We clear sea mines from harbours and shipping lanes, and still send divers to targets that a machine could handle.
We need a mine disposal underwater vehicle: tethered, steered from the ship, with a manipulator arm. We will put 12 a year into service.

1. It works in the sea down to 300 m. Everything that must stay dry is tight to IP68 at that depth.
2. With the arm stowed it fits in 2.8 m length, 1.3 m width and 1.3 m height. It weighs no more than 260 kg out of the water.
3. The arm reaches at least 1.3 m from its shoulder and handles 3.6 kg in water. It grips objects up to 90 mm across. It holds its position and its grip if power fails.
4. Our tether carries data only, so the vehicle brings its own energy: 48 V, 2.9 kW, for at least 45 minutes at that load.
5. It holds station in a current of 2 knots, and can rise, sink and turn on the spot.
6. If everything on board goes dead, it comes up by itself. With the arm stowed it lies level.
7. The tether is 12 mm thick, with one optical fibre and a plug of 22 x 52 mm. We must be able to change it without cutting it. Where it leaves the vehicle it may pull sideways with 1 kN.
8. The crane takes the vehicle by one shackle with a 20 mm pin. The proof load is 4.7 kN. On deck it lies in our cradle.
9. The pilot must see ahead and below, find targets in murky water, and know depth, heading and height. We must find the vehicle at the surface by night.
10. The console's stop button works even if the computer on board has failed.
11. The outside parts that drive and steady it get knocked, and must be replaceable on deck with hand tools.
12. This is a premium product. Getting it back matters more than its price, but 12 a year can't carry heavy tooling.

**Design reasoning**

## What 300 m and 260 kg demand

At 300 m the sea presses with 1,025 × 9.81 × 300 = 3.02 MPa. The other load cases are the 4.7 kN lift, the 1 kN tether pull, and the arm stretched out with 3.6 kg. The 260 kg limit settles the kind of hull first.

| Choice | Taken | Rejected, and why |
|---|---|---|
| Hull | Flooded frame with separate dry housings | One dry hull, Ø500 × 2.29 m, displaces 461 kg. It would need 200 kg more than we may weigh just to sink. |
| Buoyancy | Foam | More air. The vehicle is about 71 kg heavy without floats, which is 69 L, or 1.4 m more of the Ø250 housing. There is no room. |
| Propeller drive | Magnet coupling through a fixed can | A shaft seal that runs fast at 3 MPa and wears. |
| Arm joint seal | Lip seal | A coupling for 229 N m, 23 times the thruster's. The joints turn at 15 to 45°/s, which a lip seal stands. |
| Arm's place | Folded under the belly | On the bow, its folded 0.95 m would make the vehicle about 3.5 m long. |

## A frame that floods, and foam that lifts

Two pairs of rails run the length of the hull. Three hoops above and three frames below tie them together, and a tail ring carries four fins. Screws of their own hold the frames to the rails, so the structure stands without its shell.

The vehicle carries about 95 L of foam, most of it in the bilge, the sides and the tail. Foam of 250 kg/m³ lifts 0.775 kg a litre, so 71 kg needs 92 L. The bilge floats are bonded into the shells and drop with them.

## Dry housings

The control housing is Ø280 × 421 and the power housing Ø250 × 454. Their tubes keep a 10 mm wall in the middle, and 9.5 mm at the seals. Between these they are bored out to 5 mm, which gives 3.02 × 140 / 5 = 85 MPa in the larger tube, against a yield of 240. Each cap has two O-rings. The power units sit on a 10 mm plate that leads their heat through the rear cap into the sea.

Two packs of 48 V and 30 Ah lie in Ø140 bottles aft: 2.88 kWh.

## Thrusters

At 2 knots, with 0.4 m² of frontal area and a drag coefficient of 1, the drag is ½ × 1,025 × 1.03² × 0.4 = 217 N. Two ducted stern thrusters should give about 285 N each at standstill. They stand 924 mm apart, so they also turn the vehicle. Two lift thrusters beside the hull should give 135 N each.

## The arm, axis by axis

The upper arm is 811 mm long, and elbow to fingertip measures 666. The elbow stops with 152° between them, which leaves a reach of 1,430 mm.

| Axis | Needs | Rated / peak | Holds without power |
|---|---|---|---|
| Shoulder turn | drag only, while level | 140 / 229 N m | 208 N m |
| Shoulder pivot | about 127 N m in water, of which the payload is 50 | 140 / 229 | 208 |
| Elbow | under 79 N m in air, with all 12 kg taken at the fingertip | 140 / 229 | 208 |
| Wrist turn, wrist pivot | about 17 N m in air | 18 / 54 | 32 |
| Jaw | grip | 2,700 / 3,500 N pull | self-locking screw |
| Stern propeller | 4.1 N m | 4.1 / 8.5; coupling slips at 10 | – |
| Lift propeller | 1.6 N m | 1.6 / 3.2; coupling slips at 10 | – |

The three large joints share one inside. A 1.2 N m motor and a 160:1 strain wave reducer give 192 N m before losses. A cross roller bearing takes the tilting load, and its rating must be confirmed for the turret, which carries the whole arm. Three Ø8 dowels on a 20 mm radius pass the peak torque at 229 / (3 × 0.02) = 3.8 kN each, or 76 MPa of shear.

The jaw rod's pull acts on a 15 mm lever against 104 mm of finger, so each side grips with 2,700 / 2 × 15 / 104 = 195 N.

## One shackle, one tether

The lifting beam spans 559 mm between two hoops. The proof load acts 97 mm from one end and bends it with 377 N m, or about 120 MPa. Further aft, two threads in its walls' lower edges raise that to about 180 MPa, against a yield of 240.

The tether leaves through a hinged mast, which swings from 12° forward to 78° aft. The mast stands on a Ø30 stainless spigot: 1 kN × 242 mm gives 91 MPa. Its 23.5 mm bore and its 24 × 60 slot pass the tether's plug.

## Making twelve a year

| Pieces | Material | Process | What it asks of the shape |
|---|---|---|---|
| Rails, strips, flat plates | 6061-T6 | laser, some rolled | one thickness, one radius |
| Hoops, frames, bent trays | 5052-H32 | laser, rolled or bent; hoops and frames welded | flat webs, plain bands |
| Housings, caps, pods, joints, arm tubes | 6061-T6 | turned | round, two chuckings |
| Beam, outriggers, wrist brackets | 6061-T6 | milled | open pockets |
| Shafts, sealing cans, mast foot and clevis, fingers | 316 | turned, milled or laser cut | small pieces |
| Saddles, cradles | acetal | routed | flat profiles |
| Shells | ABS | thermoformed | 1.3° draft, one raised tool each |
| Propellers, ducts, fins, fairings, sensor mounts | PA12 | nylon powder printing | free forms without tools |
| Floats | foam | routed | cut from above and below |
| Camera dome | acrylic | turned | sphere with a flange |

Motors, reducers, bearings, brakes, encoders, packs, drives, connectors and sensors are bought.

## Leads, supply and stop

The front cap has 19 connectors. Eight serve the bow, and eleven are spare. A hose takes 24 cores past the elbow to the wrist and jaw.

The stop button works a contact in the fibre multiplexer. That contact lies in the feed of the main contactor's coil, so no computer takes part. When the contactor drops, the thrusters stop and the arm's brakes fall on. Pulling the isolating plug switches off both packs.

## Building and servicing it

Frame and rails come first, then the control housing, the arm's turret, the power housing and the battery rack. Hoops, beam and mast close the top. Shells, strips, tail, bow sensors, thrusters, side floats, fins and arm follow. Each vehicle is then trimmed in a tank.

A fin comes off with two M6 screws. A propeller comes off with its hub, behind a screwed cap and one M5 screw.

## Check against the brief

1. **Depth:** tubes met by calculation: even with a 5 mm wall throughout, the larger would buckle only at about 6.4 MPa. The housings' drilled caps, the lift pods' caps and the arm's flat joint caps have the least in hand: about 200 MPa against 240 in the first two. The joint caps' stress, and the acrylic dome's creep at 18 MPa, are to be worked out. To be pressure tested.
2. **Size:** met, at 2,540 × 1,172 × 1,145 mm with the mast upright. **Mass:** 205 kg, plus about 25 kg of foam and 2 kg of lead, makes 232 kg. That leaves 28 kg for the additions under 3, 5, 6, 8 and 9 and for covers on top. To be weighed.
3. **Arm:** reach met, at 1,430 mm. The jaw opens about 107 mm at the tips, but its faces then splay by 30° each. At 90 mm they still splay by about 25°, which needs a friction of tan 25° = 0.47; wet steel gives about 0.3, so a round object would slip out from between them. Behind its tip, each finger therefore has a hollow of 45.5 mm radius. Fully open, the hollows' edges let 92 mm pass. They then close behind a round 90 mm object that is pushed right in, press it some 38° beyond its widest point, and so draw it into the jaw: met by geometry, to be tested. The joints bear the payload in water, and their brakes and the jaw's self-locking screw hold it without power, by calculation. At full reach ahead, though, it pulls the bow down with 35 N × 1.39 m = 49 N m, against an estimated righting moment of 46 N m a radian. The vehicle then pitches by 30° or more, so heavy loads must be carried close under the shoulder. That misses 3.6 kg at full reach: a lift thruster must be added at the bow, its power and place to be worked out. To be tested. Stretched out in air, the shoulder would need about 188 N m, more than its rated 140. The brake holds only 1.1 times that and could drop the arm on someone, so the computer starts in a deck mode. It works out the shoulder's load from the joints' angles, with 3.6 kg in the jaw, and refuses any move that would pass 140 N m; the brake holds 208 / 140 = 1.5 times that. The pilot ends this mode once the vehicle is in the water, and folds the arm and sets the mode again before the crane lifts it out, since an arm that is already stretched would pass the limit as it leaves the water. After a power failure nobody may go near a stretched arm until it is propped.
4. **Energy:** 2.88 kWh / 2.9 kW = 59 minutes, met on paper with new packs; age, cold and cut-off may take 24%. To be tested with aged packs.
5. **Current:** 570 N at standstill against 217 N with the bow in the current; nothing pushes the vehicle sideways. Each metre of tether across the current adds ½ × 1,025 × 1.03² × 0.012 × 1.2 = 7.8 N, so the rest holds 45 m at most. Station at 300 m isn't shown: the tether's pull must be worked out, and stronger thrusters chosen to suit, or a tether weight that can't hold a dead vehicle down. Rising and sinking are met, with 270 N against 13 N, and so is turning, with the stern pair opposed. To be tested together with the trim, since the stern and lift thrusters push about 40 and 68 mm off the centre of mass.
6. **Rising and trim:** about 13 N of spare buoyancy and 2° of heel, both estimates, to be trimmed in the tank. Rising from 300 m isn't shown: 1.3 L of foam lost to squeeze or soaking, or 1.3 kg of tether weight in water, uses up the 13 N. The foam must be measured under pressure, the tether's weight asked of the buyer, and the floats enlarged to match. Missed while the jaw holds more than about 1.3 kg, since it keeps its grip without power. To keep the 13 N with 3.6 kg in the jaw, it needs 35 / 9.81 / 0.775 = 4.6 L of extra foam, which the lift thrusters must hold down while the jaw is empty, and more to carry the added bow thruster, lamp and posts. Its place is to be worked out together with theirs, so that the vehicle still lies level. Brackish harbour water can also use up the margin, and needs a new trim.
7. **Tether:** changing it without cutting is met. The side pull is to be tested: with the mast upright, it twists the beam's aft end with about 182 N m. The two M8 screws there, 15 mm apart, would take about 12 kN of shear each, more than friction holds, and the beam would shift by their play. Two Ø8 dowels at each end, 37 mm apart, therefore lock it to the hoops: 182 / 0.037 = 4.9 kN each, or 98 MPa of shear, where soft 316 yields at about 118. Their holes are reamed with the hoops screwed on.
8. **Lifting:** met by calculation away from the welds, with the least in hand in the upper rails: about 200 MPa against 240. Their butt welds, 146 mm behind the last hoop, soften to about 115 MPa; the stress there must be worked out, and a strap put across if it is too high. The eye's 16 mm corner radius takes the 20 mm pin. The proof test follows. The shackle sits about 58 mm ahead of the centre of mass, so the vehicle hangs some 8° stern down. The cradle is to be checked: it must carry the hull under its frames and clear the arm, which hangs about 250 mm below the keel.
9. **Sensing:** met, except that the view below in the dark is missed, since both lamps point ahead: a third must point down from the hull's side, as the deck round the downward camera is full. Its mount, its lead and the heel that it causes are to be worked out, and the view tested. It has nose and downward cameras, sonar, altimeter, compass and depth sensor, and a strobe and radio beacon for recovery. Finding it by night is missed: 13 N of spare buoyancy lifts only about 1.3 L out of the water, which leaves both nearly awash. They must stand on posts that bend under the tether and spring back, still below the upright mast's tip. The posts' height and stiffness are to be worked out, and tested afloat.
10. **Stop:** met by the circuit. To be tested on each vehicle.
11. **Deck repairs:** met, with a strap wrench for the propellers' caps, which are smooth and set with threadlocker.
12. **Cost:** not costed. The only forming tools are those for the shells.

Trade-offs, not all of them settled:
- Let down to plumb, the arm lifts the bow by about 30°. Both lift thrusters stand at one station, so they can't correct it until the bow thruster is added.
- The fingertips reach only about 35 mm ahead of the dome, and 570 mm under the hull's axis. The arm works under the bow, and the downward camera must watch it.
- The top of the hull is open and may snag. It still needs covers, which must be neutral in water.
- The arm's fuses are inside the power housing, which must be lifted out to reach them.

Open points that hold up its release, none yet in the model that follows:
- Motors and couplings are magnetic. The vehicle's magnetic signature has not been assessed. It could set off a mine near people, so it must be measured, and shielded or compensated where needed, before any live mine.
- Extra foam, beacon posts, bow thruster, downward lamp, top covers, and stronger thrusters or a tether weight.

design.py (build123d, millimetres) builds the pieces and their assembly, and ends with product, the parts list, where each made piece names the folder of its shop programs. Part 1 of 8:

FILE: design.py
"""X is to port, y aft from the nose ring, z up; sizes are given from the hull's axis."""

import math
from collections import defaultdict
from contextlib import contextmanager
from dataclasses import dataclass

from build123d import *


def sin(degrees):
    return math.sin(math.radians(degrees))


def cos(degrees):
    return math.cos(math.radians(degrees))


def tan(degrees):
    return math.tan(math.radians(degrees))


def polar(radius, degrees, centre=(0, 0)):
    return centre[0] + radius * cos(degrees), centre[1] + radius * sin(degrees)


PORT, STARBOARD, AFT, FORE, UP, DOWN = (1, 0, 0), (-1, 0, 0), (0, 1, 0), (0, -1, 0), (0, 0, 1), (0, 0, -1)
AXIS_Z = 488  # the hull's axis above the floor

# Fasteners and seals. Screws in the thrusters and the arm, and the propellers' caps, are set with threadlocker
PITCH = {2: 0.4, 2.5: 0.45, 3: 0.5, 4: 0.7, 5: 0.8, 6: 1, 8: 1.25, 10: 1.5, 11.11: 1.27, 12: 1.75, 20: 1.5}
CLEAR = {2: 2.4, 2.5: 2.9, 3: 3.4, 4: 4.5, 5: 5.5, 6: 6.6, 8: 9, 10: 11}
CAP_HEAD = {2: (3.8, 1.5), 2.5: (4.5, 2), 3: (5.5, 2.5), 4: (7, 3), 5: (8.5, 4), 6: (10, 5), 8: (13, 6), 10: (16, 8)}  # head, key
NUT = {5: (8, 4.7, 6.2), 8: (13, 6.8, 9.2)}  # across flats, hexagon's height, height
BEARINGS = {"6000": (10, 26, 8), "6800": (10, 19, 5), "6802": (15, 24, 5), "695": (5, 13, 4), "682": (2, 5, 2.3)}
PORT_THREAD = 11.11  # 7/16-20 UNF, the bulkhead connectors' thread
PLUG_LENGTH, ELBOW_PLUG, PORT_STUB = 52, (24, 0, 14), 7  # where a connector's lead leaves it
ELBOW_STUD, ELBOW_HOLE, ELBOW_NUT = 33, 11.5, (16, 5)
SOCKET_HEXAGON, SOCKET_THREAD, SOCKET_TOP = (16, 5), 12, 12
POWER_THREAD, POWER_R, POWER_PLUG, POWER_NECK = 20, 14, 40, 6  # M20 x 1.5, the power connectors' thread
POWER_ELBOW_PLUG, POWER_STUD, POWER_HOLE, POWER_NUT = (44, 0, 17), 33, 20.5, (24, 6)
PENETRATOR_LENGTH, PENETRATOR_NECK = 25, 5
HOSE_PLUG, HOSE_DISC_R = (12, 0, 27), 18
FINE = 1.5  # pitch of the screwed caps
RELIEF = 3
LEAD_IN = 0.5
SLIP = 0.03  # a spigot's radius under its bore's
TIGHT = 0.01  # a pressed shaft's radius over its hole's
BOND = 0.03  # glue line
DOWEL_ROOM = 1.5  # under a dowel in a blind hole
SQUEEZE = 0.8  # depth of an O-ring's gland, in cords

# Rails, strips and shell
SKIN = 244  # half width under the strips
STRIP_T, STRIP_H = 6, 70
UPPER_T, LOWER_T, SHELL_ROOM = 10, 6, 4
SHELL_T, SHELL_DRAFT = 3, 1.3  # degrees, on the sides under the strips
RAIL_IN, STRIP_OUT = SKIN - UPPER_T, SKIN + STRIP_T
RAIL_TOP, RAIL_SEAM, RAIL_BOTTOM = 56, 4, -36
BOW_Y, STERN_Y, SHEER_R = 412, 2040, 700  # the sides are parallel between these, and run in on this radius
BOW_BEND, BOW_RUN, STERN_BEND, STERN_RUN = 31, 55, 17, 30
KEEL = 240
BOW_KEEL = [(5, 122), (35, 141), (67, 159), (116, 183), (169, 204), (230, 221), (297, 233), (355, 238), (BOW_Y, KEEL)]  # y, depth
STERN_KEEL = [(STERN_Y, KEEL), (2100, 238), (2160, 233), (2220, 223), (2273, 212)]
SHELL_SEAMS, SHELL_GAP = (590, 1824), 1
SHELL_BUSH = 13  # the strips' screws clamp through these bushes, which are bonded into the shell
ROW, SCREW_STEP = 17.5, 33  # the strips' screws: rows above and below the axis, and pitch along it
STRAP_LENGTH, STRAP_SCREWS = 340, (-117, -84, 84, 117)
NOSE_SCREW_RUN, NOSE_SCREW_Z, STRIP_SCREW_Z, STRIP_SCREW_ANGLE = 36, 38, -6, 29
STRIP_NOSE_R, STRIP_NOSE_RUN = 22, 33
STERN_SCREW_Y = 1968
RAIL_JOINT, COVER_SCREW_ANGLE, COVER_SCREW_Z = 1870, 7, 44
FOOT_SCREW_Y, LOWER_NOSE_SCREW_Z = 45, -25  # the frame's own screws, whose heads lie under shell and strips

# Hoops
HOOP_Y, HOOP_STEP = 590, 567
HOOPS = [HOOP_Y + k * HOOP_STEP for k in range(3)]
FILLERS = [y + HOOP_STEP / 2 for y in HOOPS[:2]]
HOOP_R, HOOP_RISE, HOOP_INNER, HOOP_WIDTH, BAND_T, WEB_T = 248, 2, 210, 65, 5, 8
HOOP_SPRING, FRAME_SPRING = 13, 16  # degrees from the level at which the bands end
FRAME_R, FRAME_INNER, FRAME_FLOOR, FRAME_SCOOP = 234, 200, -128, 125  # the lower frames
FOOT_LENGTH, FOOT_H, FOOT_T, FOOT_Z = 120, 50, 8, 5
FRAME_EAR = (6, 34, -40, 55)  # from the web, and in height
FRAME_SCREWS = [(-25, -183), (25, -183)]  # for deck and bottle tray
TAIL_Y, TAIL_T, TAIL_R, TAIL_INNER, TAIL_FLOOR = 2274, 12, 202, 160, -140
TAIL_BLOCK, TAIL_BLOCK_H, TAIL_BLOCK_RUN, TAIL_BLOCK_SCREWS = 25, 70, 17, [(184, -28), (184, 28)]
TAIL_PLATE, TAIL_PLATE_SCREWS = (-30, 80, 50, 185), [(-10, 173), (50, 173)]

# Nose collar
COLLAR_Y, COLLAR_LENGTH, COLLAR_FRONT, COLLAR_REAR, COLLAR_BORE, COLLAR_CHIN = 2, 42, 118, 148, 96, 116
DOME_SEAT_R, DOME_SEAT_T = 88, 8  # a lip that bears the dome's whole wall, at 16 MPa
COLLAR_LAND, COLLAR_LAND_HALF = 3.5, 32  # stands on each flat ahead of the rails, and keeps the dome's gland whole

# Lifting beam, eye and tether mast
BEAM_W, BEAM_TOP, BEAM_H, BEAM_WALL, BEAM_END = 50, 243, 30, 8, 30
BEAM_Y0, BEAM_Y1 = HOOPS[1] + WEB_T / 2, HOOPS[2] - WEB_T / 2
BEAM_SCREWS = [(-7.5, 228), (7.5, 228)]
BEAM_DOWELS, BEAM_DOWEL_DEPTH = [(-18.5, 228), (18.5, 228)], 12.5  # they take the twist from the tether's side pull
BEAM_HOLES = [1330 + 44 * k for k in range(8)]
BEAM_LIP, BEAM_LIP_H, BEAM_HEEL = 2.5, 7, 1665
EYE_T, EYE_CHAMFER, EYE_SCREWS = 20, 3, (1215, 1300, 1385)
EYE = [(1191, BEAM_TOP), (1440, BEAM_TOP), (1440, 256), (1386, 256, 40), (1270, 412, 42), (1208, 360, 45), (1208, 256, 12), (1191, 256)]
EYE_HOLE = [(1233, 274, 10), (1316, 274, 12), (1316, 298, 20), (1260, 372, 16), (1233, 344, 24)]
MAST_Y, MAST_LEAN, MAST_RANGE = 1490, 18, (-30, 60)
CLEVIS_FLOOR, CLEVIS_GAP, CLEVIS_W, CLEVIS_R = 10, 26, 44, 21
CLEVIS_SCREWS = [(x, y) for x in (-9, 9) for y in (-9, 9)]
MAST_BUSH, MAST_BUSH_HEAD, MAST_BUSH_SEAT, MAST_WASHER_T = 18, 22, 15, 2  # seat: x of the screw's head
MAST_SPIGOT, MAST_SPIGOT_LENGTH, MAST_SCREWS = 30, 36, (33, 49)
HORN, HORN_R, HORN_ANGLE = 22, 5, 50  # the mast foot's two stops
MAST_Z = BEAM_TOP + CLEVIS_FLOOR + HORN_R + HORN * cos(HORN_ANGLE)
MAST_FOOT_T, MAST_FOOT_R, MAST_ROOT, MAST_R, MAST_LENGTH, MAST_TIP, MAST_CABLE = 24, 17, 23, 21, 265, 15, 76
MAST_THREAD, MAST_THREAD_LENGTH, MAST_BORE, MAST_SLOT = 25, 17, 23.5, (24, 64, 124)  # M25 x 1.5; slot: width, from, to. All pass the tether's 22 x 52 plug


# Pressure housings: these, the pods, the lamps and the arm's joints are dry inside, and bear 300 m of sea
@dataclass(frozen=True)
class Housing:
    y: float  # the front cap's face
    length: float
    radius: float
    flange: float
    bolt_radius: float
    first_bolt: float
    wall: float = 10

    @property
    def bore(self):
        return self.radius - self.wall

    def bolts(self):
        return [polar(self.bolt_radius, self.first_bolt + 45 * k) for k in range(8)]

    def hangers(self):
        """The pair of cap screws that also hang it on a frame."""
        return [(x, z) for x, z in self.bolts() if z < -0.6 * self.bolt_radius and abs(x) > 1]


HOUSING_Z, SPACER = -28, 15
CONTROL = Housing(HOOPS[0] + WEB_T / 2 + SPACER, 421, 140, 176, 163, 0)
POWER = Housing(HOOPS[1] + WEB_T / 2 + SPACER, 454, 125, 160, 150, 22.5)
CAP_FLANGE, CAP_PLATE, CAP_SPIGOT, TUBE_FLANGE, REAR_FLANGE, HOUSING_CORD = 9, 25, 24, 11, 5, 3.53
CAP_GLANDS = (8, 17)  # from the flange
THIN_WALL, THIN_REACH, STEADY_LAND = 5, 148, 22  # the tubes are bored out so far from each end, and their middle stays as a ring frame
CONNECTOR_STEP = 55
FRONT_PORTS = [(CONNECTOR_STEP * (k - (count - 1) / 2), CONNECTOR_STEP * cos(30) * (row - 2)) for row, count in enumerate((3, 4, 5, 4, 3)) for k in range(count)]
REAR_STEP = 40
CONTROL_REAR_PORTS = {name: (REAR_STEP * (k - 2.5), 30) for k, name in enumerate(("antenna", "fibre", "compass", "depth sensor", "transponder", "link"))} | {"vent": (0, 75)}
POWER_REAR_PORTS = {"shoulder turn": (92, 14), "shoulder pivot": (-92, 14), "link": (24, 55), "driver bottle": (-24, 55), "isolator": (0, 88), "vent": (0, -70)}
STRAIGHT_PORTS = {"fibre": "Fibre connector", "isolator": "Isolating plug", "vent": "Port plug"}  # these are tapped; the others are plain
POWER_STUDS = {"battery": (20, 14), "stern": (58, 14), "lift": (66, 55)}  # on both sides
EAR_T, LEAK_PROBE_X = 20, 27
SADDLE_T, SADDLE_TOP, SADDLE_R = 50, -4, 228
SADDLE_HOLES = [(162, -114), (114, -162)]
SADDLE_SLEEVE, SADDLE_SLEEVE_FLANGE = 14, (11, 3)
SADDLE_Y = [FILLERS[0] - SCREW_STEP / 2, FILLERS[1] + SCREW_STEP / 2]
SHELF_T, SHELF_Z, SHELF_W, SHELF_LENGTH, SHELF_SCREWS = 4, -8, 206, 350, [(x, -27) for x in (-70, -25, 25, 70)]  # the electronics trays
SHELF_RIB_X, SHELF_RIB_T, SHELF_RIB_H, SHELF_RIB_END, SHELF_RIB_SCREWS = 48, 8, 25, 14, (24, 137, 270, 326)
STEADY_T, STEADY_RIM, STEADY_PLAY = 12, 15, 0.3
SINK_T, SINK_FOOT, SINK_FOOT_H, SINK_FOOT_HALF = 10, 30, 32, 85  # the power tray and its foot
SINK_SCREWS, SINK_FOOT_SCREWS = [(x, 18) for x in (-76, -40, 40, 76)], [(x, -36) for x in (-60, -20, 20, 60)]
BOARD_SIZE, BOARD_T, BOARD_LIFT, SAFETY_BOARD_Y, FUSE_BOARD_Y = (120, 90), 1.6, 8, 80, 298
BOARD_HOLES = [(i * (BOARD_SIZE[0] / 2 - 5), k * (BOARD_SIZE[1] / 2 - 5)) for i in (-1, 1) for k in (-1, 1)]
SAFETY_TERMINALS = {"supply": (-40, 36), "computer": (-12, 36), "contactor": (16, 36), "leak probe": (40, 36), "port lamp": (30, -36), "starboard lamp": (-30, -36), "stop": (53, 16), "relays": (53, -12)}
FUSE_TERMINALS, BUS_SENSE = [(0, 35), (-32, -35), (0, -35), (32, -35)], (-53, 10)
MODULE_SIZES = {"Computer": (120, 110, 45), "Fibre multiplexer": (70, 100, 35), "Inertial unit": (60, 60, 35), "Thruster driver": (42, 90, 30), "Contactor": (60, 66, 66), "Converter": (60, 90, 25),
                "Precharge relay": (30, 44, 30), "Precharge resistor": (30, 72, 24), "Pack relay": (30, 44, 30)}
CONTROL_MODULES = [("Computer", -38, 205), ("Fibre multiplexer", 64, 205), ("Inertial unit", 0, 310)]
POWER_MODULES = [("Thruster driver", x, 80) for x in (-75, -25, 25, 75)] + [("Contactor", 0, 190), ("Converter", -68, 190), ("Converter", 68, 190), ("Precharge relay", 81, 266), ("Precharge resistor", -81, 284), ("Pack relay", 81, 318)]

# Battery bottles
BOTTLE_X, BOTTLE_Y, BOTTLE_LENGTH, BOTTLE_R, BOTTLE_BORE, BOTTLE_CAP = 80, 1735, 480, 70, 60, 10
BOTTLE_THREAD, BOTTLE_LAND, BOTTLE_SPIGOT, BOTTLE_FLOOR, BOTTLE_FLAT = 124, 63.5, 28, 16, 3
PACK_R, PACK_LENGTH, CELL_VENT = 59.6, 390, (0, 36)
CRADLE_Y, CRADLE_HALF, CRADLE_TOP, CRADLE_SCREWS = (1905, 2165), 194, -1, (-45, 45)
BATTERY_LEADS = (10, -95)  # where they pass the cradles
BOTTLE_STRAP_W, BOTTLE_STRAP_T, BOTTLE_STRAP_SCREWS, BOTTLE_STRAP_WAIST = 30, 7, (-169, 169), 45
ANODE_R, ANODE_H, ANODE_SEAT, TRAY_ANODES, DECK_ANODES = 20, 14, 6, [(0, 1810), (0, 2035)], [(-62, 540), (62, 540)]
TRAY_T, TRAY_Z, TRAY_HALF, TRAY_LIP = 6, -145, 70, 52


# Floats
@dataclass(frozen=True)
class KeelFloat:
    """Fills the bilge between two stations, and is bonded into its shell. All that it passes lies in ways that are open upward, so it drops with the shell."""

    start: float
    end: float
    limber: float  # its flat underside; the bilge drains under that
    seats: tuple  # x, z and radius of each housing
    ways: tuple  # from and to in x, from and to in y, and the floor


@dataclass(frozen=True)
class SideFloat:
    """Lies inside a rail on the keel floats, and bridges a saddle or cradle, to which it is screwed. It lifts out to free the strips' nuts."""

    start: float
    end: float
    inner: float
    screw: tuple  # x, y, z
    bridge: float


def paired(*ways):
    return ways + tuple((-x1, -x0, *rest) for x0, x1, *rest in ways)


FLOAT_GAP, FLOAT_CORNER = 2, 10
FLOAT_TOP, FLOAT_REBATE = RAIL_BOTTOM - 1, (20, -57)  # the rebate clears the frames' feet
FLOAT_BUSH, FLOAT_BUSH_LENGTH, FLOAT_FLANGE, FLOAT_FLANGE_T, FLOAT_WELL = 13, 37, 24, 3, 26
FLOAT_LEDGE, FLOAT_BEVEL, NUT_ROOM = 62, 45, (11, -7)  # the side floats' flat top, the slope from there, and the rebate over the nuts
SIDE_FLOAT_INSET, SADDLE_FLOAT_SCREW, CRADLE_FLOAT_SCREW, FLOAT_THREAD = UPPER_T + 1, 207, 188, 11.5
BOTTLE_SEATS = ((BOTTLE_X, 0, BOTTLE_R), (-BOTTLE_X, 0, BOTTLE_R))
BOW_FLOAT = KeelFloat(115, 556, -200, (), ((-100, 100, 214, 580, -KEEL), (-20, 20, 90, 240, -45), (-260, 260, 494, 580, -92)))
CONTROL_FLOAT = KeelFloat(633, 831, -190, ((0, HOUSING_Z, CONTROL.radius),), paired((90, 140, 812, 850, -110)))
TURRET_FLOAT = KeelFloat(1199, 1431, -150, ((0, HOUSING_Z, POWER.radius),), ((145, 180, 1180, 1450, -130), (145, 260, 1232, 1305, -88)))
TURRET_PLUG_WAY = (60, 145, 1290, 1450, -KEEL)
POWER_FLOAT = KeelFloat(1495, 1634, -180, ((0, HOUSING_Z, POWER.radius),),
                        paired((150, 186, 1470, 1665, -130)) + ((110, 165, 1470, 1665, -50), (85, 124, 1470, 1665, -168), (-145, -42, 1575, 1665, -KEEL), (-105, -42, 1522, 1620, -KEEL)))
STERN_FLOAT = KeelFloat(1758, 2255, -180, BOTTLE_SEATS, ((-72, 72, 1740, 2280, -153),)
                        + tuple((-x, x, y - 27, y + 27, z) for y in CRADLE_Y for x, z in ((115, -161), (160, -110), (205, -73)))
                        + paired((60, 160, 1740, 1825, -110), (135, 197, 1790, 1900, -100), (172, 260, 1915, 1976, -85), (172, 197, 1860, 1950, -88)))
CONTROL_SIDE = SideFloat(652, 1028, CONTROL.radius + FLOAT_GAP, (SADDLE_FLOAT_SCREW, SADDLE_Y[0], SADDLE_TOP), SADDLE_TOP + FLOAT_GAP)
POWER_SIDE = SideFloat(1219, 1628, POWER.radius + FLOAT_GAP, (SADDLE_FLOAT_SCREW, SADDLE_Y[1], SADDLE_TOP), SADDLE_TOP + FLOAT_GAP)
STERN_SIDE = SideFloat(1786, 2138, BOTTLE_X + BOTTLE_R + 6, (CRADLE_FLOAT_SCREW, CRADLE_Y[0], CRADLE_TOP), 21)
RACK_FLOAT, RACK_FLOAT_HALF, RACK_FLOAT_LOW, RACK_FLOAT_NOTCH = (1825, 2264), 115, 28, (92, 1878, 1972)  # the notches clear the screws' heads and the transponder's clamp
TAIL_FLOAT_R, TAIL_FLOAT_RIM, TAIL_FLOAT_LENGTH, TAIL_FLOAT_END, TAIL_FLOAT_ROUND, TAIL_FLOAT_SCREW = 200, 8, 155, 135, 30, 168
TAIL_FLOAT_SCREWS = [(side * TAIL_FLOAT_SCREW, 0) for side in (1, -1)]
TAIL_FLOAT_RELIEF = (16, 7)  # over the heads of the tail ring's screws
HOOP_FLOAT, HOOP_FLOAT_T, HOOP_FLOAT_CHAMFER = (17, 81), 30, 4  # from and to, in degrees from the level; the chamfer clears the weld

# Nose camera
DOME_R, DOME_WALL, DOME_FLANGE, DOME_FLANGE_T, DOME_CENTRE = 98, 8, 103, 5, 6
DOME_RING_R, DOME_RING_T, DOME_RING_BEAD, DOME_RING_RIM, DOME_BOLTS = 115, 9, 2, 6, (4, 110)
BOWL_BOLTS, BOWL_FLANGE, BOWL_SPIGOT, BOWL_BORE, BOWL_FLOOR, BOWL_DEPTH = (6, 106), 8, 33, 91, 56, 68
BOWL_PORTS, GIMBAL_SCREWS, BOWL_SENSOR = [(0, 26), (0, -28)], [(-24, 0), (24, 0)], (28, -28)
GIMBAL_DEPTH = COLLAR_Y + COLLAR_LENGTH + BOWL_FLOOR - DOME_CENTRE
GIMBAL_H, CRADLE_SIDE, CRADLE_BACK, GIMBAL_WALL = 24, 58, 30, 4
SERVO = (20, 34, 23, 9.5)  # width, length, height, nose ahead of the shaft
HORN_T, HORN_SCREWS, SERVO_SCREWS = 3, [(-6, 0), (6, 0)], [(-7, 20), (7, 20)]
IDLER_SEAT = BEARINGS["695"][1] + 0.03  # reamed; the bearing is bonded in
PAN_HORN_Z, CAMERA_PLATE_Y, CAMERA_LEAD_HOLE = 12, -15, 7
MAIN_CAMERA, UPPER_CAMERA = (-30, 24, 45), (23, 17, 49)  # height, radius, length
LASER_R, LASER_Z, LASER_AT, LASER_ANGLES = 6, (-6, 18), 73, (62, 242)  # in the bowl
LASER_TOE = 13.5  # toward the axis, by as much as the dome bends a beam outward in the sea

# Lamps
LAMP_X, LAMP_Z, LAMP_REAR = 312, 5, BOW_Y - 6
LAMP_LENGTH, LAMP_R, LAMP_HEAD_R, LAMP_HEAD, LAMP_CAP = 157, 33, 48, 111, 12
LAMP_BORE, LAMP_SEAT, LAMP_WINDOW, LAMP_GLASS, LAMP_GLASS_R, LAMP_LAND, LAMP_THREAD = 25, 130, 142, 12, 42, 45, 88
LAMP_BOLTS, LAMP_BRACKET_T, LAMP_SCREWS = (4, 29), 12, [(BOW_Y, -7), (BOW_Y, -26)]
LAMP_BOARD_R, LAMP_BOARD_HOLES = 36.5, [(-32, 0), (32, 0)]
CABLE_HOLE, LAMP_CABLE_HOLE = 21, (507, -79)

# Bow sensors and their bridge
SONAR_Y, SONAR_R, SONAR_Z = 465, 54, (98, 134, 270, 297, 346)  # foot, body, top ring, head, crown
BEACON_Y, BEACON_R, BEACON_Z = 365, 20, (103, 235)
BRIDGE_Z, BRIDGE_T, BRIDGE_HALF, BRIDGE_Y, BRIDGE_SCREWS = 135, 6, 138, (422, 466), [(98, 444), (120, 444)]
CLAMP_TOP, CLAMP_WALL, CLAMP_EAR, CLAMP_SCREWS = 201, 5, 69, (158, 189)
BEACON_STRAP_H, BEACON_EAR, TAPPED_EAR = 44, 31, 12
LEG_T, LEG_LEAN, LEG_FOOT_Y, LEG_SCREW_Y = 6, 36, 490, 440
DECK_Y, DECK_HALF, CAN_FLANGE, CAN_FLANGE_T = 218, 88, 14, 6
DECK_RIB_T, DECK_RIB_H, DECK_RIB_TIP, DECK_RIB_SCREWS, DECK_RIB_ROOT_SCREWS = 12, 54, 20, (235, 375, 500), (-162, -196)
DECK_RIB_X = DECK_HALF - 10
FLOOR_CAMERA_Y, FLOOR_CAMERA_R, FLOOR_CAMERA_Z = 298, 60, (0, -271, -329)
ALTIMETER_Y, ALTIMETER_R, ALTIMETER_Z = 452, 56, (-53, -78, -240)
TRANSDUCER_R, TRANSDUCER_AT, TRANSDUCER_LEAN = 20, (-24, -248), 20  # the altimeter looks ahead of the stowed elbow

# The aft rack and what it carries
RACK_Z, RACK_T, RACK_Y, RACK_HALF, RACK_BAR = 126, 8, 1746, 120, 24
RACK_BARS = (2070, 2228)
RACK_SCREWS = [(side * (RACK_HALF - RACK_BAR / 2), RACK_Z + RACK_T / 2) for side in (1, -1)]
RACK_MIDDLE = RACK_SCREWS[0][0]
FLASHERS = [(RACK_MIDDLE, 1790), (12 - RACK_MIDDLE, 1790)]
ANTENNA_Y, ANTENNA_R, ANTENNA_Z, CAGE_R, ANTENNA_SCREW_X = 1890, 72, 226, 106, 96
ANTENNA_LEG_T, ANTENNA_LEG_W, ANTENNA_LEG_X, ANTENNA_FOOT_X = 5, 40, 120, 103
TRANSPONDER, TRANSPONDER_R, TRANSPONDER_Y, TRANSPONDER_CLAMP_Y = (146, 98), 27, (1895, 2135), 1945
STRUT_T, STRUT_W, STRUT_LEAN, STRUT_SCREW_Z = 4, 30, 22, -24
HANGER_T, HANGER_W, HANGER_Y, HANGER_SCREWS, HANGER_FOOT = 4, 36, 1702, [(-9, 1682), (9, 1682)], [(-9, 1758), (9, 1758)]
COMPASS_Y, COMPASS_Z, COMPASS_R = (1225, 1330), 154, 43
COMPASS_SCREWS, COMPASS_PLATE_SCREWS = [(0, 1278), (0, 1318)], [(-21, 1352), (21, 1352)]
CHEEK_Y, CHEEK_T, CHEEK_SCREWS = (1235, 1308), 4, [(1252, 225), (1290, 225)]
DEPTH_SENSOR, DEPTH_SENSOR_Y, DEPTH_SENSOR_SCREWS = (21, 190), (1488, 1560), [(21, 1572), (21, 1616)]

# Thrusters: z runs from the pod's mouth toward the propeller
POD_R, POD_LAND, POD_THREAD, POD_SEAL, POD_SPIGOT, POD_WEB = 33, 26, 50, 8, 18, (-24, -29)
MOTOR_BOLTS, MOTOR_BOSS, MOTOR_SHAFT = (4, 17), 11, 5
MOTOR_PLAY = 0.1  # round a motor's case, filled with heat paste
CAN_BORE, CAN_R, CAN_END, MAGNETS = 15.7, 16.9, 70, (12, 64)
INNER_MAGNET_R, OUTER_MAGNET = 15, (17.5, 22.5)  # the coupling slips at 10 N m
HUB_R, HUB_SEAT, HUB_Z, HUB_BEARING, HUB_THREAD, HUB_SCREWS = 30, 24, (7, 37, 68, 92), 72, 48, (2, 27)
HUB_TOP = HUB_BEARING + BEARINGS["6000"][2]
BLADES, FIRST_BLADE, BOSS_R, BOSS_RECESS = 3, 107, 32, 13
LIFT_X, LIFT_Y, LIFT_POD, LIFT_CAP, LIFT_MOTOR, LIFT_PORT, LIFT_GROOVE = 360, 1248, 126, 28, (22, 108), -62, (26, 19, -54)  # groove: floor's radius, width, end
LIFT_LAND, LIFT_THREAD, LIFT_COLLAR, LIFT_BOLTS = 30, 58, 44, (3, 38.5)
LIFT_BLADE = [(28, 30, 7), (45, 46, 5.5), (65, 58, 4), (84, 62, 2.6)]  # radius, chord, thickness
LIFT_PITCH, STERN_PITCH = 125, 150
RING_HOLE, RING_R, RING_H, RING_ROUND, RING_WALL, RING_FLARE = 84, 123, 44, 30, 3, (400, 88)
RING_SEAMS, SEAM_W, SEAM_DEPTH = (-11, -5), 1, 0.6  # across the ring, where it flares
RING_SCREWS = [polar(98, angle) for angle in (-32, 42, -132, 144)]
SPIDER_T, SPIDER_R, SPIDER_NECK, SPIDER_SCREWS = 10, 106, 70, (-51, -17, 17, 51)
LIFT_PLATE, LIFT_PLATE_T, LIFT_PLATE_H, LIFT_PLATE_CHAMFER = (965, 1385), 10, 66, 3
LIFT_PLATE_HOLES = [(y, z) for y in (992, 1025, 1058) for z in (21, -21)]
LIFT_CABLE_HOLE, STERN_CABLE_HOLE, ARM_CABLE_HOLE, PLUG_HOLE = (LIFT_Y, -57), (1960, -60), (-60, 1540), 25
STERN_X, STERN_Z, STERN_POD_Y = 462, -107, 2060
STERN_POD, STERN_POD_R, STERN_SEAT, STERN_MOTOR, STERN_PORT, STERN_PORT_R, STERN_GROOVE = 150, 48, 46, (32, 95), -108, 45, (38.5, 22, -96)
STERN_NOSE, STERN_NOSE_BORE, STERN_NOSE_LAND, STERN_NOSE_THREAD, STERN_CAP, STERN_CAP_R, STERN_CAP_LAND, STERN_CAP_THREAD = 66, 34, 41, 80, 15, 35, 28, 54
STERN_BLADE = [(28, 32, 10), (50, 46, 7), (75, 64, 4.6), (102, 76, 2.6)]
DUCT_THROAT, DUCT_R, DUCT_Z, DUCT_SCREW_R, STAY_SEAT, STAY_T, STAYS, FIRST_STAY = 102, 124, (-13, 52), 116, 40, 12, 6, 30
OUTRIGGER_Y, OUTRIGGER_W, OUTRIGGER_T, OUTRIGGER_RING, OUTRIGGER_SLOPE = 2010, 50, 24, 53, 25
OUTRIGGER_FOOT, OUTRIGGER_FOOT_T, OUTRIGGER_TONGUE = (1980, 2062), 6, 56
OUTRIGGER_STEP, OUTRIGGER_FILLET, TONGUE_SCREWS = 4, 10, [(along, y) for along in (17, 47) for y in (-14, 14)]

# Fins: y along the hull, and the distance from its axis
FIN_ANGLES = (45, 135, 225, 315)
FIN_SECTIONS = [(185, 1905, 2429, 40), (486, 2186, 2448, 25)]  # radius, leading edge, trailing edge, thickness
FIN_ROOT = [(1900, 254), (2040, 254), (2150, 247), (2220, 234), (2275, 221), (2440, 188)]
FIN_SKIN, FIN_SCREWS, FIN_SCREW_SEAT = 3, [(2145, 272), (2263, 272)], 8.5
FIN_VENT, FIN_VENT_Y = 6, 2300  # lets water out of the lower fins
TANG_T, TANG, TANG_SCREWS, TANG_FILLET = 12, (2125, 2342, 163, 290), (171, 192), 25
CLEAT_R, CLEAT_H, CLEAT_W, CLEAT_FOOT, CLEAT_LEG = 179, 34, 38, 14, 12  # a cleat stands on each side of a tang
CLEAT_SCREWS, CLEAT_FOOT_SCREW, CLEAT_LEG_SCREW = (-9, 9), 35, 28  # from its middle, from the tang's, and from the ring


# Arm joints: z runs from the output face back to the cap
@dataclass(frozen=True)
class Joint:
    name: str
    outer: float
    bore: float
    rim_bolts: float  # radius of the cap's and the mount's screws
    rim_screw: int
    shaft: float
    seal: tuple  # outside radius, width
    pilot: float
    link_pilot: float
    link_bolts: tuple  # count, radius
    link_screw: int
    link_dowels: tuple  # count, size, length
    split: float  # where the cross roller's rings meet
    spigot: float
    ring_bolts: tuple
    flex_bolts: tuple
    flex_screw: int  # as many dowels of this size stand between the screws
    flex_dowel: float  # length
    flex_pilot: float
    cup: float
    stack_bolts: tuple
    stack_dowel: tuple  # size, length
    screw: int  # of ring and stack
    stator: float
    air_gap: float
    bearing: str
    brake: tuple  # radii of case, disc and screws
    brake_screw: float
    slot: tuple  # for the wires, in the motor plate: floor's radius, width
    nose: float  # the stations along z
    gland: float
    face: float
    wall: float
    roller: float
    spline: float
    frame: float
    plate: float
    back: float
    mouth: float
    end: float
    port: float

    @property
    def core(self):
        """The motor frame's radius: the leads run outside it."""
        return self.bore - 2.2

    @property
    def tail(self):
        """The motor's rear bearing."""
        return self.plate - 2.5

    @property
    def brake_seat(self):
        return self.plate + 4

    @property
    def encoder(self):
        return self.brake_seat + BRAKE_H


BRAKE_H, BRAKE_SCREW_LENGTH = 14, 18
BIG = Joint(
    "Big", outer=62, bore=47.5, rim_bolts=54, rim_screw=5, shaft=27.5, seal=(34, 7), pilot=38, link_pilot=12, link_bolts=(6, 20), link_screw=6, link_dowels=(3, 8, 20),
    split=32, spigot=17.5, ring_bolts=(12, 23.2), flex_bolts=(6, 13.5), flex_screw=5, flex_dowel=14, flex_pilot=8, cup=31, stack_bolts=(12, 41.5), stack_dowel=(5, 50), screw=4,
    stator=38, air_gap=24, bearing="6802", brake=(28, 21, 25), brake_screw=3, slot=(31, 10),
    nose=3, gland=8, face=14, wall=28, roller=43, spline=63, frame=73, plate=102, back=110, mouth=124, end=134, port=108,
)
SMALL = Joint(
    "Small", outer=39, bore=30, rim_bolts=34.5, rim_screw=4, shaft=18, seal=(23.5, 5), pilot=26.5, link_pilot=7, link_bolts=(4, 12.5), link_screw=5, link_dowels=(2, 5, 12),
    split=19.5, spigot=11, ring_bolts=(8, 14.6), flex_bolts=(4, 7.5), flex_screw=4, flex_dowel=12, flex_pilot=3.5, cup=21, stack_bolts=(8, 24.6), stack_dowel=(3, 36), screw=3,
    stator=19, air_gap=11, bearing="6800", brake=(19.5, 13.5, 16.5), brake_screw=2.5, slot=(14.5, 6),
    nose=1.5, gland=5, face=12, wall=21, roller=31, spline=46, frame=53, plate=76, back=85, mouth=107, end=114, port=82,
)
STACK_PLAY = 0.2  # of bearing, spacer and circular spline on their dowels: the housing's bore centres them
DRIVE_FLAT = 0.5  # on the motor shaft, under wave generator and brake disc
SEAL_GAP, SEAL_LAND, SEAL_RING, SEAL_RING_SLIT = 0.15, 8, (0.8, 1.1, 0.8), 7  # behind a shaft seal; its retaining ring: groove's depth and width, and thickness
LEAK_SENSOR = (10, 6, 3)
CAP_SPIGOT_LENGTH, ENCODER_H, ENCODER_SCREWS, ENCODER_SHAFT, SENSOR_ROD, ROD_NECK = 9, 7, (2, 15.5), 4 - BOND, 1, 2.1
CAP_FLOOR = BIG.encoder + ENCODER_H + 1
LEAD_HOLE, LEAD_HOLE_AT, LEAD_SLEEVE, LEAD_GROOVE = 5.5, polar(33, 135), 9.5, (41, 86)  # groove: floor's radius, start
DRIVE_SCREWS, DRIVE_LIFT, DRIVE_R, MOTOR_BORE = (2, 34), 4.5, (29, 42.5), 2.4


@dataclass(frozen=True)
class Lug:
    """Stands out from an end disc of the upper arm."""

    thickness: float
    length: float
    low: float
    high: float
    screw: int
    screws: tuple
    dowels: tuple


# Arm links
ROOT_LUG = Lug(16, 44, -31, 31, 8, tuple((along, up) for along in (10, 35) for up in (-12, 12)), ((22.5, -23), (22.5, 23)))
ELBOW_LUG = Lug(14, 38, -26, 30, 6, tuple((along, up) for along in (8, 30) for up in (-12, 16)), ((19, -18), (19, 22)))
LUG_ROOM = 0.5  # between a plate's end and the disc
SHOULDER_Y, SHOULDER_Z, SHOULDER_X = 1310, -394, -18  # x: the output face
TURRET_Z, TURRET_FLANGE, TURRET_BOLTS, TURRET_FLANGE_T = -294, 76, (6, 69), 9
ARM_PLATE_Z, ARM_PLATE_T, ARM_PLATE_HALF = -217, 15, 80
ARM_PLATE_SCREWS = [(side * 45, ARM_PLATE_Z + ARM_PLATE_T / 2) for side in (1, -1)]
YOKE_T, YOKE_SCREWS, YOKE_DOWELS = 15, [(44, -17), (44, 17)], [(44, -32), (44, 32)]
SHOULDER_RING, SHOULDER_RING_R, SHOULDER_BOLTS, SHOULDER_FLANGE_T, RIBS, RIB_ROOT = (30, 58), 74, (6, 68), 10, 16, 60
SHOULDER_CONE, SHOULDER_CONE_R = 16, 42
GUARD_T, GUARD_SCREWS = 10, [(50, 76), (66, 76)]
GUARD = [(40, 85), (122, 85), (122, 49, 30), (152, 8, 60), (160, -31, 5), (128, -31, 5), (122, 2, 40), (92, 42, 20), (92, 67, 6), (40, 67)]
ROOT_T, ROOT_END, STAY_R, STAY_LENGTH, ARM_STAYS = 15, 294, 7, 122, [((-168, -10), 23), ((-160, -30), -22)]
ARM_Z, ARM_JOINTS = -392, (585, 790, 903, 1000)  # the upper arm's axis, and its flanges' faces
FORE_FLANGE, FORE_FLANGE_T, FORE_BOLTS, AFT_FLANGE, AFT_FLANGE_T, AFT_BOLTS = 50, 8, (6, 44), 62, 12, (12, 53)
FORE_PILOT, AFT_PILOT, ARM_VALVE_Y = 33, 39, 612
ELBOW_Y, ELBOW_Z, ELBOW_X, ELBOW_PLATE_T = 500, -424, -12, 12
DRIVER_BOTTLE_Z, DRIVER_BOTTLE_SEAT, DRIVER_BOTTLE_R, DRIVER_BOTTLE_LENGTH, DRIVER_BOTTLE_CAP = 94, 54, 29, 168, 12
DRIVER_BOTTLE_NOSE, DRIVER_BOTTLE_FLOOR, DRIVER_BOTTLE_LAND, DRIVER_BOTTLE_BORE, DRIVER_BOTTLE_SPIGOT = 16, 12, 22, 21.5, 10
DRIVER_BOTTLE_SCREWS, DRIVER_CAP_SCREWS = [(x, y) for x in (-7.5, 7.5) for y in (-15, 15)], (4, 25.5)
DRIVER_BOTTLE_PORT, DRIVER_BOTTLE_PORT_ANGLE, WRIST_DRIVES = 132, -45, (18, 112)
SEAT_SEAL = (22, 24.7, 2 * SQUEEZE)  # the O-ring's groove under the bottle: radii and depth
ELBOW_HUB, ELBOW_HUB_R, ELBOW_HUB_PORT, ELBOW_HUB_BORE, FOREARM_CLOCK = 77, 30, 48, 8.25, 60
FOREARM_PLATE_T, FOREARM_SCREWS, FOREARM_DOWELS, FOREARM_R, FOREARM_FLAT, FOREARM_START, WRIST_TURN = 12, (62, 77, 92), (48, 106), 30, 28, 40, 238
FOREARM_X = ELBOW_X - ELBOW_HUB - FOREARM_PLATE_T - FOREARM_FLAT
BRACKET_T, BRACKET_EAR, BRACKET_FILLET, WRIST_PIVOT, WRIST_SIDE, HAND_BASE = 14, 11, 7.5, 58, 56, 64
BRACKET_SINK = 5  # of the screws' heads in a bracket's base
JAW_R, JAW_LENGTH, JAW_MOUTH, JAW_BORE, JAW_BOLTS, JAW_PORT, JAW_ACTUATOR = 26, 164, 22, 21, (4, 18), 25, (33, 143)
JAW_COLLAR = 11
JAW_NOSE_R, JAW_NOSE_SCREWS, JAW_SLOT, JAW_PIVOT, JAW_LEVER, JAW_STROKE, JAW_ROD, JAW_PIN = 28, 6, 28, JAW_LENGTH + 38, 15, 8, 8, 10
JAW_NOSE_END, JAW_FLOOR, JAW_BUSH, JAW_PIVOT_LENGTH, JAW_CROSS_PIN_LENGTH = 12, 20, 13, 45, 26  # end and floor: from the pivots
FINGER_T, FINGER_LENGTH, FINGER_LAYERS, FINGER_HUB, FINGER_FORK = 5, 104, (3.3, 8.6), 11, 20.5
FINGER_HOLLOW = 45.5, (49, -37)  # radius and centre: its edge closes behind a round object of 90

# Leads: diameter and jacket. Their runs in the housings
SIGNAL, THRUSTER_LEAD, ARM_LEAD, HOSE = (8, "#dedcc6 plastic"), (9, "black rubber"), (7, "black rubber"), (16, "#d9a92c plastic")
POWER_LEAD, WRIST_LEAD, PATCH_CORD = (12, "black rubber"), (5, "black rubber"), (3, "yellow plastic")
TETHER, FIBRE, HARNESS, POWER_WIRE, WIRE, FLAT_LEAD = (12, "black rubber"), (9, "#12a012 plastic"), (4, "grey plastic"), (6, "red plastic"), (2.5, "red plastic"), (1.2, "orange plastic")


# ---------------------------------------------------------------- sketches, holes and standard parts


def arc(a, b, radius):
    """The short arc from a to b; it turns left if the radius is positive."""
    chord = b - a
    sag = abs(radius) - math.sqrt(max(radius**2 - chord.length**2 / 4, 0))
    return Edge.make_three_point_arc(a, (a + b) / 2 + Vector(chord.Y, -chord.X).normalized() * math.copysign(sag, radius), b)


def outline(points, plane=Plane.XY):
    """A face through points (u, v); (u, v, radius) is reached on an arc."""
    edges = []
    for a, b in zip(points[-1:] + points[:-1], points):
        p, q = Vector(*a[:2]), Vector(*b[:2])
        if (q - p).length > 1e-6:
            edges.append(arc(p, q, b[2]) if len(b) > 2 else Edge.make_line(p, q))
    face = Face(Wire(edges))
    return plane * (face if face.normal_at().Z > 0 else -face)


def rounded(corners, plane=Plane.XY):
    """A polygon whose corners (u, v, radius) are filleted."""
    points = []
    for before, corner, after in zip(corners[-1:] + corners[:-1], corners, corners[1:] + corners[:1]):
        c = Vector(*corner[:2])
        if len(corner) < 3:
            points.append(corner)
            continue
        a, b = (Vector(*before[:2]) - c).normalized(), (Vector(*after[:2]) - c).normalized()
        back = corner[2] / tan(a.get_angle(b) / 2)
        points += [tuple(c + a * back)[:2], (*tuple(c + b * back)[:2], math.copysign(corner[2], b.cross(a).Z))]
    return outline(points, plane)


def both_sides(points):
    """The corners of a symmetric outline from those of its right half."""
    return points + [(-p[0], *p[1:]) for p in points[::-1] if p[0]]


class Sharp(tuple):
    """A corner that gets no lead-in."""


def turned(points, lead_in=LEAD_IN):
    """The half section (r, z) of a turned piece, with a lead-in on each square outside corner."""
    ring = list(zip(points[-1:] + points[:-1], points, points[1:] + points[:1]))
    hand = math.copysign(1, sum(a[0] * b[1] - b[0] * a[1] for a, b, _ in ring))
    broken = []
    for before, corner, after in ring:
        c = Vector(*corner[:2])
        a, b = Vector(*before[:2]) - c, Vector(*after[:2]) - c
        square = len(corner) == len(after) == 2 and abs(a.dot(b)) < 1e-6 and hand * b.cross(a).Z > 0
        if lead_in and square and corner[0] > 0 and not isinstance(corner, Sharp) and min(a.length, b.length) >= 2.9 * lead_in:
            broken += [tuple(c + way.normalized() * lead_in)[:2] for way in (a, b)]
        else:
            broken.append(corner)
    return outline(broken, Plane.XZ)


def sleeve(inner, outer, low, high, lead_in=LEAD_IN):
    return turned([(inner, low), (outer, low), (outer, high), (inner, high)], lead_in)


def slab(u0, u1, v0, v1, plane=Plane.XY, radius=0):
    return rounded([(u, v, radius) if radius else (u, v) for u, v in ((u0, v0), (u1, v0), (u1, v1), (u0, v1))], plane)


def disc(radius, centre=(0, 0), plane=Plane.XY):
    return plane * Face(Wire.make_circle(radius, Plane((*centre, 0))))


def level(z):
    return Plane.XY.offset(z)


def station(y):
    """The plane (x, z) across the hull at y; it faces forward."""
    return Plane.XZ.offset(-y)


def buttock(x):
    """The plane (y, z) along the hull at x; it faces to port."""
    return Plane.YZ.offset(x)

@dataclass(frozen=True)
class Fold:
    """Bent sheet, seen on edge in a plane: its middle line runs from start at a heading through moves, each a length or (angle to the left, inside radius)."""

    plane: Plane
    start: tuple
    heading: float
    moves: tuple
    thickness: float

    def walk(self):
        """Point and heading at the start of each move, and at the end."""
        point, heading = self.start, self.heading
        yield point, heading
        for move in self.moves:
            if isinstance(move, tuple):
                angle, side, middle = move[0], math.copysign(90, move[0]), move[1] + self.thickness / 2
                point, heading = polar(middle, heading + angle - side, polar(middle, heading + side, point)), heading + angle
            else:
                point = polar(move, heading, point)
            yield point, heading

    def section(self):
        t, stops = self.thickness, list(self.walk())
        right, left = ([polar(t / 2, heading + side, point) for point, heading in stops] for side in (-90, 90))
        radii = [(math.copysign(m[1] + t * (m[0] > 0), m[0]), -math.copysign(m[1] + t * (m[0] < 0), m[0])) if isinstance(m, tuple) else None for m in self.moves]
        out = [right[0]] + [(*p, r[0]) if r else p for p, r in zip(right[1:], radii)]
        back = [left[-1]] + [(*p, r[1]) if r else p for p, r in zip(left[-2::-1], radii[::-1])]
        return outline(out + back, self.plane)


def spot(point, way=UP, across=None):
    """A place on a face: its z points out of the work."""
    return Plane(tuple(point), x_dir=across and tuple(across), z_dir=tuple(way)).location


def spots(points, z=0, way=UP):
    return [spot((*p, z), way) for p in points]


def bolt_circle(count, radius, z, way=UP, first=0):
    return spots([polar(radius, first + 360 * k / count) for k in range(count)], z, way)


def sunk(places, depth):
    return [place * Pos(0, 0, -depth) for place in places]


def from_behind(places, thickness):
    return [place * Pos(0, 0, -thickness) * Rot(180, 0, 0) for place in places]


def on_side(places, side):
    """The places as they are to port (1), or mirrored to starboard (-1)."""
    return [spot((side * p.origin.X, p.origin.Y, p.origin.Z), (side * p.z_dir.X, p.z_dir.Y, p.z_dir.Z)) for p in map(Plane, places)]


def cut(places, profile):
    tool = Solid.revolve(outline(profile, Plane.XZ), 360, Axis.Z)
    add([place * tool for place in places], mode=Mode.SUBTRACT)


def drill(places, diameter, depth, above=0):
    cut(places, [(0, above), (diameter / 2, above), (diameter / 2, -depth), (0, -depth)])


def tap(places, size, depth, above=0):
    """A blind thread, drilled three pitches deeper."""
    core, floor = (size - PITCH[size]) / 2, depth + 3 * PITCH[size]
    cut(places, [(0, above), (size / 2, above), (size / 2, -depth), (core, -depth), (core, -floor), (0, -floor - core / tan(59))])


def blind_holes(places, diameter, depth):
    cut(places, [(0, 0), (diameter / 2, 0), (diameter / 2, -depth), (0, -depth - diameter / 2 / tan(59))])


def spanner_holes(places, diameter, depth):
    """For the pin spanner that turns a screwed cap."""
    blind_holes(places, diameter, depth)


def tight(size):
    """The reamed hole that a dowel is pressed into."""
    return size - 2 * TIGHT


def close(size):
    """The reamed hole that slips over a dowel."""
    return size + SLIP


def dowel_holes(places, diameter, depth):
    blind_holes(places, diameter, depth + DOWEL_ROOM)


def countersink(places, size, depth):
    """For an ISO 10642 head, 2.24 d across."""
    head, hole = 1.12 * size, CLEAR[size] / 2
    cut(places, [(0, 0.5), (head + 0.5, 0.5), (hole, hole - head), (hole, -depth), (0, -depth)])


def gland(bore, z, cord):
    """The groove of an O-ring on a spigot that slips into a bore of this radius."""
    revolve(sleeve(bore - SQUEEZE * cord, bore + 0.1, z - 0.68 * cord, z + 0.68 * cord, 0), Axis.Z, mode=Mode.SUBTRACT)


def o_ring(bore, cord):
    return f"O-ring {round(2 * (bore - SQUEEZE * cord), 1):g}x{cord:g}"


def hexagon(across_flats, z=0):
    return outline([polar(across_flats / 2 / cos(30), 60 * k) for k in range(6)], level(z))


def make_cap_screw(size, length):
    head, key = CAP_HEAD[size]
    with BuildPart() as screw:
        revolve(turned([(0, -length), (0.4 * size, -length), (size / 2, 0.1 * size - length), (size / 2, 0), (head / 2, 0), (head / 2, 0.9 * size), (0.45 * head, size), (0, size)], 0), Axis.Z)
        extrude(hexagon(key, size), -0.55 * size, mode=Mode.SUBTRACT)
    return screw.part


def make_countersunk_screw(size, length):
    with BuildPart() as screw:
        revolve(turned([(0, -length), (0.4 * size, -length), (size / 2, 0.1 * size - length), (size / 2, -0.62 * size), (1.12 * size, 0), (0, 0)], 0), Axis.Z)
        extrude(hexagon(0.625 * size), -0.44 * size, mode=Mode.SUBTRACT)
    return screw.part


def make_tapping_screw(size, length):
    with BuildPart() as screw:
        revolve(turned([(0, -length), (0.1 * size, -length), (size / 2, 0.8 * size - length), (size / 2, 0), (0.95 * size, 0), (0.95 * size, 0.48 * size), (0.62 * size, 0.83 * size), (0, 0.83 * size)], 0), Axis.Z)
    return screw.part


def make_lock_nut(size):
    flats, body, height = NUT[size]
    with BuildPart() as nut:
        extrude(hexagon(flats), body)
        revolve(turned([(0, body), (0.47 * flats, body), (0.4 * flats, height), (0, height)], 0), Axis.Z)
        drill([Pos(0, 0, height)], size, height)
    return nut.part


def make_dowel(size, length):
    with BuildPart() as dowel:
        revolve(sleeve(0, size / 2, 0, length), Axis.Z)
    return dowel.part


def make_o_ring(bore, cord):
    with BuildPart() as ring:
        Torus((bore + cord) / 2, cord / 2)
    return ring.part


def make_bearing(number, ring):
    bore, outside, width = BEARINGS[number]
    race, edge = (bore + 0.32 * (outside - bore)) / 2, 0.3 if bore > 3 else 0.1
    with BuildPart() as bearing:
        revolve(sleeve(bore / 2, race, 0, width, edge) if ring == "inner" else sleeve(race + 0.25, outside / 2, 0, width, edge), Axis.Z)
    return bearing.part


def make_connector():
    """A bulkhead connector with its plug and locking sleeve on."""
    with BuildPart() as connector:
        revolve(turned([(0, -PORT_STUB), (PORT_THREAD / 2, -PORT_STUB), (PORT_THREAD / 2, 0), (11, 0), (11, 19), (9, 19), (9, 24), (7.5, 24), (7.5, 32), (9, 32), (9, 35), (7.5, 35), (7.5, PLUG_LENGTH), (0, PLUG_LENGTH)], 0), Axis.Z)
    return connector.part


def make_elbow_connector():
    """The low, right-angled kind: its lead leaves along x. It is aimed in a plain hole, and a nut inside then draws its shoulder down on its O-ring."""
    with BuildPart() as connector:
        revolve(turned([(0, -ELBOW_STUD), (PORT_THREAD / 2, -ELBOW_STUD), (PORT_THREAD / 2, 0), (9, 0), (9, 22), (0, 22)], 0), Axis.Z)
        extrude(disc(6.5, (0, ELBOW_PLUG[2]), Plane.YZ), ELBOW_PLUG[0])
    return connector.part


def make_elbow_nut():
    with BuildPart() as nut:
        extrude(hexagon(ELBOW_NUT[0]), ELBOW_NUT[1])
        drill([Pos(0, 0, ELBOW_NUT[1])], PORT_THREAD, ELBOW_NUT[1])
    return nut.part


def make_bulkhead_socket():
    """For ports with no room for a nut behind them: it is screwed hard down on its O-ring, wherever it stops.."""
    with BuildPart() as socket_:
        revolve(sleeve(0, PORT_THREAD / 2, -PORT_STUB, 0, 0), Axis.Z)
        extrude(hexagon(SOCKET_HEXAGON[0]), SOCKET_HEXAGON[1])
        revolve(sleeve(0, SOCKET_THREAD / 2, SOCKET_HEXAGON[1], SOCKET_TOP, 0), Axis.Z)
    return socket_.part


def make_swivel_plug():
    """Goes on a bulkhead socket. Its backshell is turned to face the lead, which leaves along x, and its sleeve then locks it.."""
    with BuildPart() as plug_:
        revolve(sleeve(0, 9, SOCKET_HEXAGON[1], 22), Axis.Z)
        extrude(disc(6.5, (0, ELBOW_PLUG[2]), Plane.YZ), ELBOW_PLUG[0])
        drill([spot((0, 0, SOCKET_HEXAGON[1]), DOWN)], SOCKET_THREAD, SOCKET_TOP + 1 - SOCKET_HEXAGON[1])
    return plug_.part


def make_fibre_connector():
    """Takes the tether's fibre through the control housing's rear cap.."""
    return make_connector()


def make_isolating_plug():
    """The main switch: with its shorting plug pulled, both packs are off and the charger can go on.."""
    with BuildPart() as plug:
        revolve(turned([(0, -PORT_STUB), (PORT_THREAD / 2, -PORT_STUB), (PORT_THREAD / 2, 0), (11, 0), (11, 24), (7.5, 24), (7.5, 34), (11, 34), (11, 42), (0, 42)]), Axis.Z)
    return plug.part


def make_power_connector():
    """Its neck is hollow, so that the wires can bend into the pod's groove."""
    neck = POWER_THREAD / 2
    with BuildPart() as connector:
        revolve(turned([(0, 3), (7.5, 3), (7.5, -POWER_NECK), (neck, -POWER_NECK), (neck, 0), (POWER_R, 0), (POWER_R, 12), (12, 12), (12, 16), (POWER_R, 16), (POWER_R, 30), (9, 30), (9, POWER_PLUG), (0, POWER_PLUG)], 0), Axis.Z)
    return connector.part


def make_power_elbow():
    """Goes straight into a plain hole, and a nut holds it from inside. Its lead leaves along x.."""
    with BuildPart() as connector:
        revolve(turned([(0, -POWER_STUD), (POWER_THREAD / 2, -POWER_STUD), (POWER_THREAD / 2, 0), (POWER_R, 0), (POWER_R, 30), (0, 30)]), Axis.Z)
        extrude(disc(10, (0, POWER_ELBOW_PLUG[2]), Plane.YZ), POWER_ELBOW_PLUG[0])
    return connector.part


def make_connector_nut():
    with BuildPart() as nut:
        extrude(hexagon(POWER_NUT[0]), POWER_NUT[1])
        drill([Pos(0, 0, POWER_NUT[1])], POWER_THREAD, POWER_NUT[1])
    return nut.part


def make_penetrator():
    """A lift motor's lead is potted into it.."""
    with BuildPart() as body:
        revolve(turned([(0, 1), (4.2, 1), (4.2, -PENETRATOR_NECK), (PORT_THREAD / 2, -PENETRATOR_NECK), (PORT_THREAD / 2, 0), (7, 0), (7, PENETRATOR_LENGTH), (0, PENETRATOR_LENGTH)], 0), Axis.Z)
        extrude(hexagon(16, 1), 8)
    return body.part


def make_hose_fitting():
    """The yellow hose is potted into its disc, and leaves along x. It swivels on its stud, which is screwed in alone."""
    reach, _, height = HOSE_PLUG
    with BuildPart() as fitting:
        revolve(turned([(0, -PORT_STUB), (PORT_THREAD / 2, -PORT_STUB), (PORT_THREAD / 2, 0), (9, 0), (9, 6), (7, 6), (7, height), (0, height)], 0), Axis.Z)
        extrude(disc(7, (0, height), buttock(-18)), 18 + reach - 1)
        extrude(disc(HOSE_DISC_R, (0, height), buttock(reach - 8)), 8)
        chamfer(fitting.edges().group_by(Axis.X)[-1], 2)
    return fitting.part


def make_port_plug():
    """Closes a port for the vacuum test."""
    with BuildPart() as plug:
        revolve(turned([(0, -PORT_STUB), (PORT_THREAD / 2, -PORT_STUB), (PORT_THREAD / 2, 0), (9, 0), (9, 4), (0, 4)]), Axis.Z)
        extrude(hexagon(5, 4), -4, mode=Mode.SUBTRACT)
    return plug.part


# ---------------------------------------------------------------- frame and shell


def bow_spot(inset, z, run=0, angle=BOW_BEND):
    """On the port side of the bow: so far inside the skin, round the curve by an angle and on along the straight."""
    return spot((*polar(run, -90 - angle, polar(SHEER_R - inset, -angle, (SKIN - SHEER_R, BOW_Y))), z), (cos(angle), -sin(angle), 0), (sin(angle), cos(angle), 0))


def stern_spot(inset, z, run, angle=STERN_BEND):
    return spot((*polar(run, 90 + angle, polar(SHEER_R - inset, angle, (SKIN - SHEER_R, STERN_Y))), z), (cos(angle), sin(angle), 0), (-sin(angle), cos(angle), 0))


def side_spots(points, x=STRIP_OUT):
    return [spot((x, y, z), PORT) for y, z in points]


def half_width(y, inset):
    beyond, bend = (BOW_Y - y, BOW_BEND) if y < BOW_Y else (max(y - STERN_Y, 0), STERN_BEND)
    radius = SHEER_R - inset
    curved = min(beyond, radius * sin(bend))
    return SKIN - SHEER_R + math.sqrt(radius**2 - curved**2) - (beyond - curved) * tan(bend)


def rail_fold(inset, thickness, z, end=None):
    """end: where it stops short of the stern's curve."""
    radius = SHEER_R - inset - thickness
    start = tuple(bow_spot(inset + thickness / 2, z, BOW_RUN).position)[:2]
    aft = (end - BOW_Y,) if end else (STERN_Y - BOW_Y, (STERN_BEND, radius), STERN_RUN)
    return Fold(level(z), start, 90 - BOW_BEND, (BOW_RUN, (BOW_BEND, radius), *aft), thickness)


def hoop_screws(y, z):
    return [(y + k * SCREW_STEP / 2, z) for k in (-1, 1)]


def foot_screws(y, z):
    return [(y + k * FOOT_SCREW_Y, z) for k in (-1, 1)]


def filler_screws(y):
    return [(y + k * SCREW_STEP, -ROW) for k in (-1, 0, 1)]


def strap_screws(y):
    return [(y + k, -ROW) for k in STRAP_SCREWS]


def saddle_screws():
    return [p for y in SADDLE_Y for p in hoop_screws(y, -ROW)]


def lower_rail_screws():
    """Each passes strip, shell and lower rail."""
    rows = [p for y in (*HOOPS, OUTRIGGER_Y) for p in hoop_screws(y, -ROW)] + [p for y in HOOPS for p in strap_screws(y)]
    return rows + [p for y in FILLERS for p in filler_screws(y)] + [(STERN_SCREW_Y, -ROW)]


def ear_screws():
    return [(h.y + h.length + EAR_T / 2, -ROW) for h in (CONTROL, POWER)]


def nutted_screws():
    """Those that don't end in a foot, a saddle, an ear or the outrigger."""
    taken = [p for y in (*HOOPS, OUTRIGGER_Y) for p in hoop_screws(y, -ROW)] + saddle_screws() + ear_screws() + strap_screws(HOOP_Y)[:1]
    return [p for p in lower_rail_screws() if p not in taken]


def bow_screws(inset):
    return [bow_spot(inset, STRIP_SCREW_Z, NOSE_SCREW_RUN), bow_spot(inset, STRIP_SCREW_Z, 0, STRIP_SCREW_ANGLE)]


def upper_rail_fold():
    return rail_fold(0, UPPER_T, RAIL_SEAM, RAIL_JOINT)
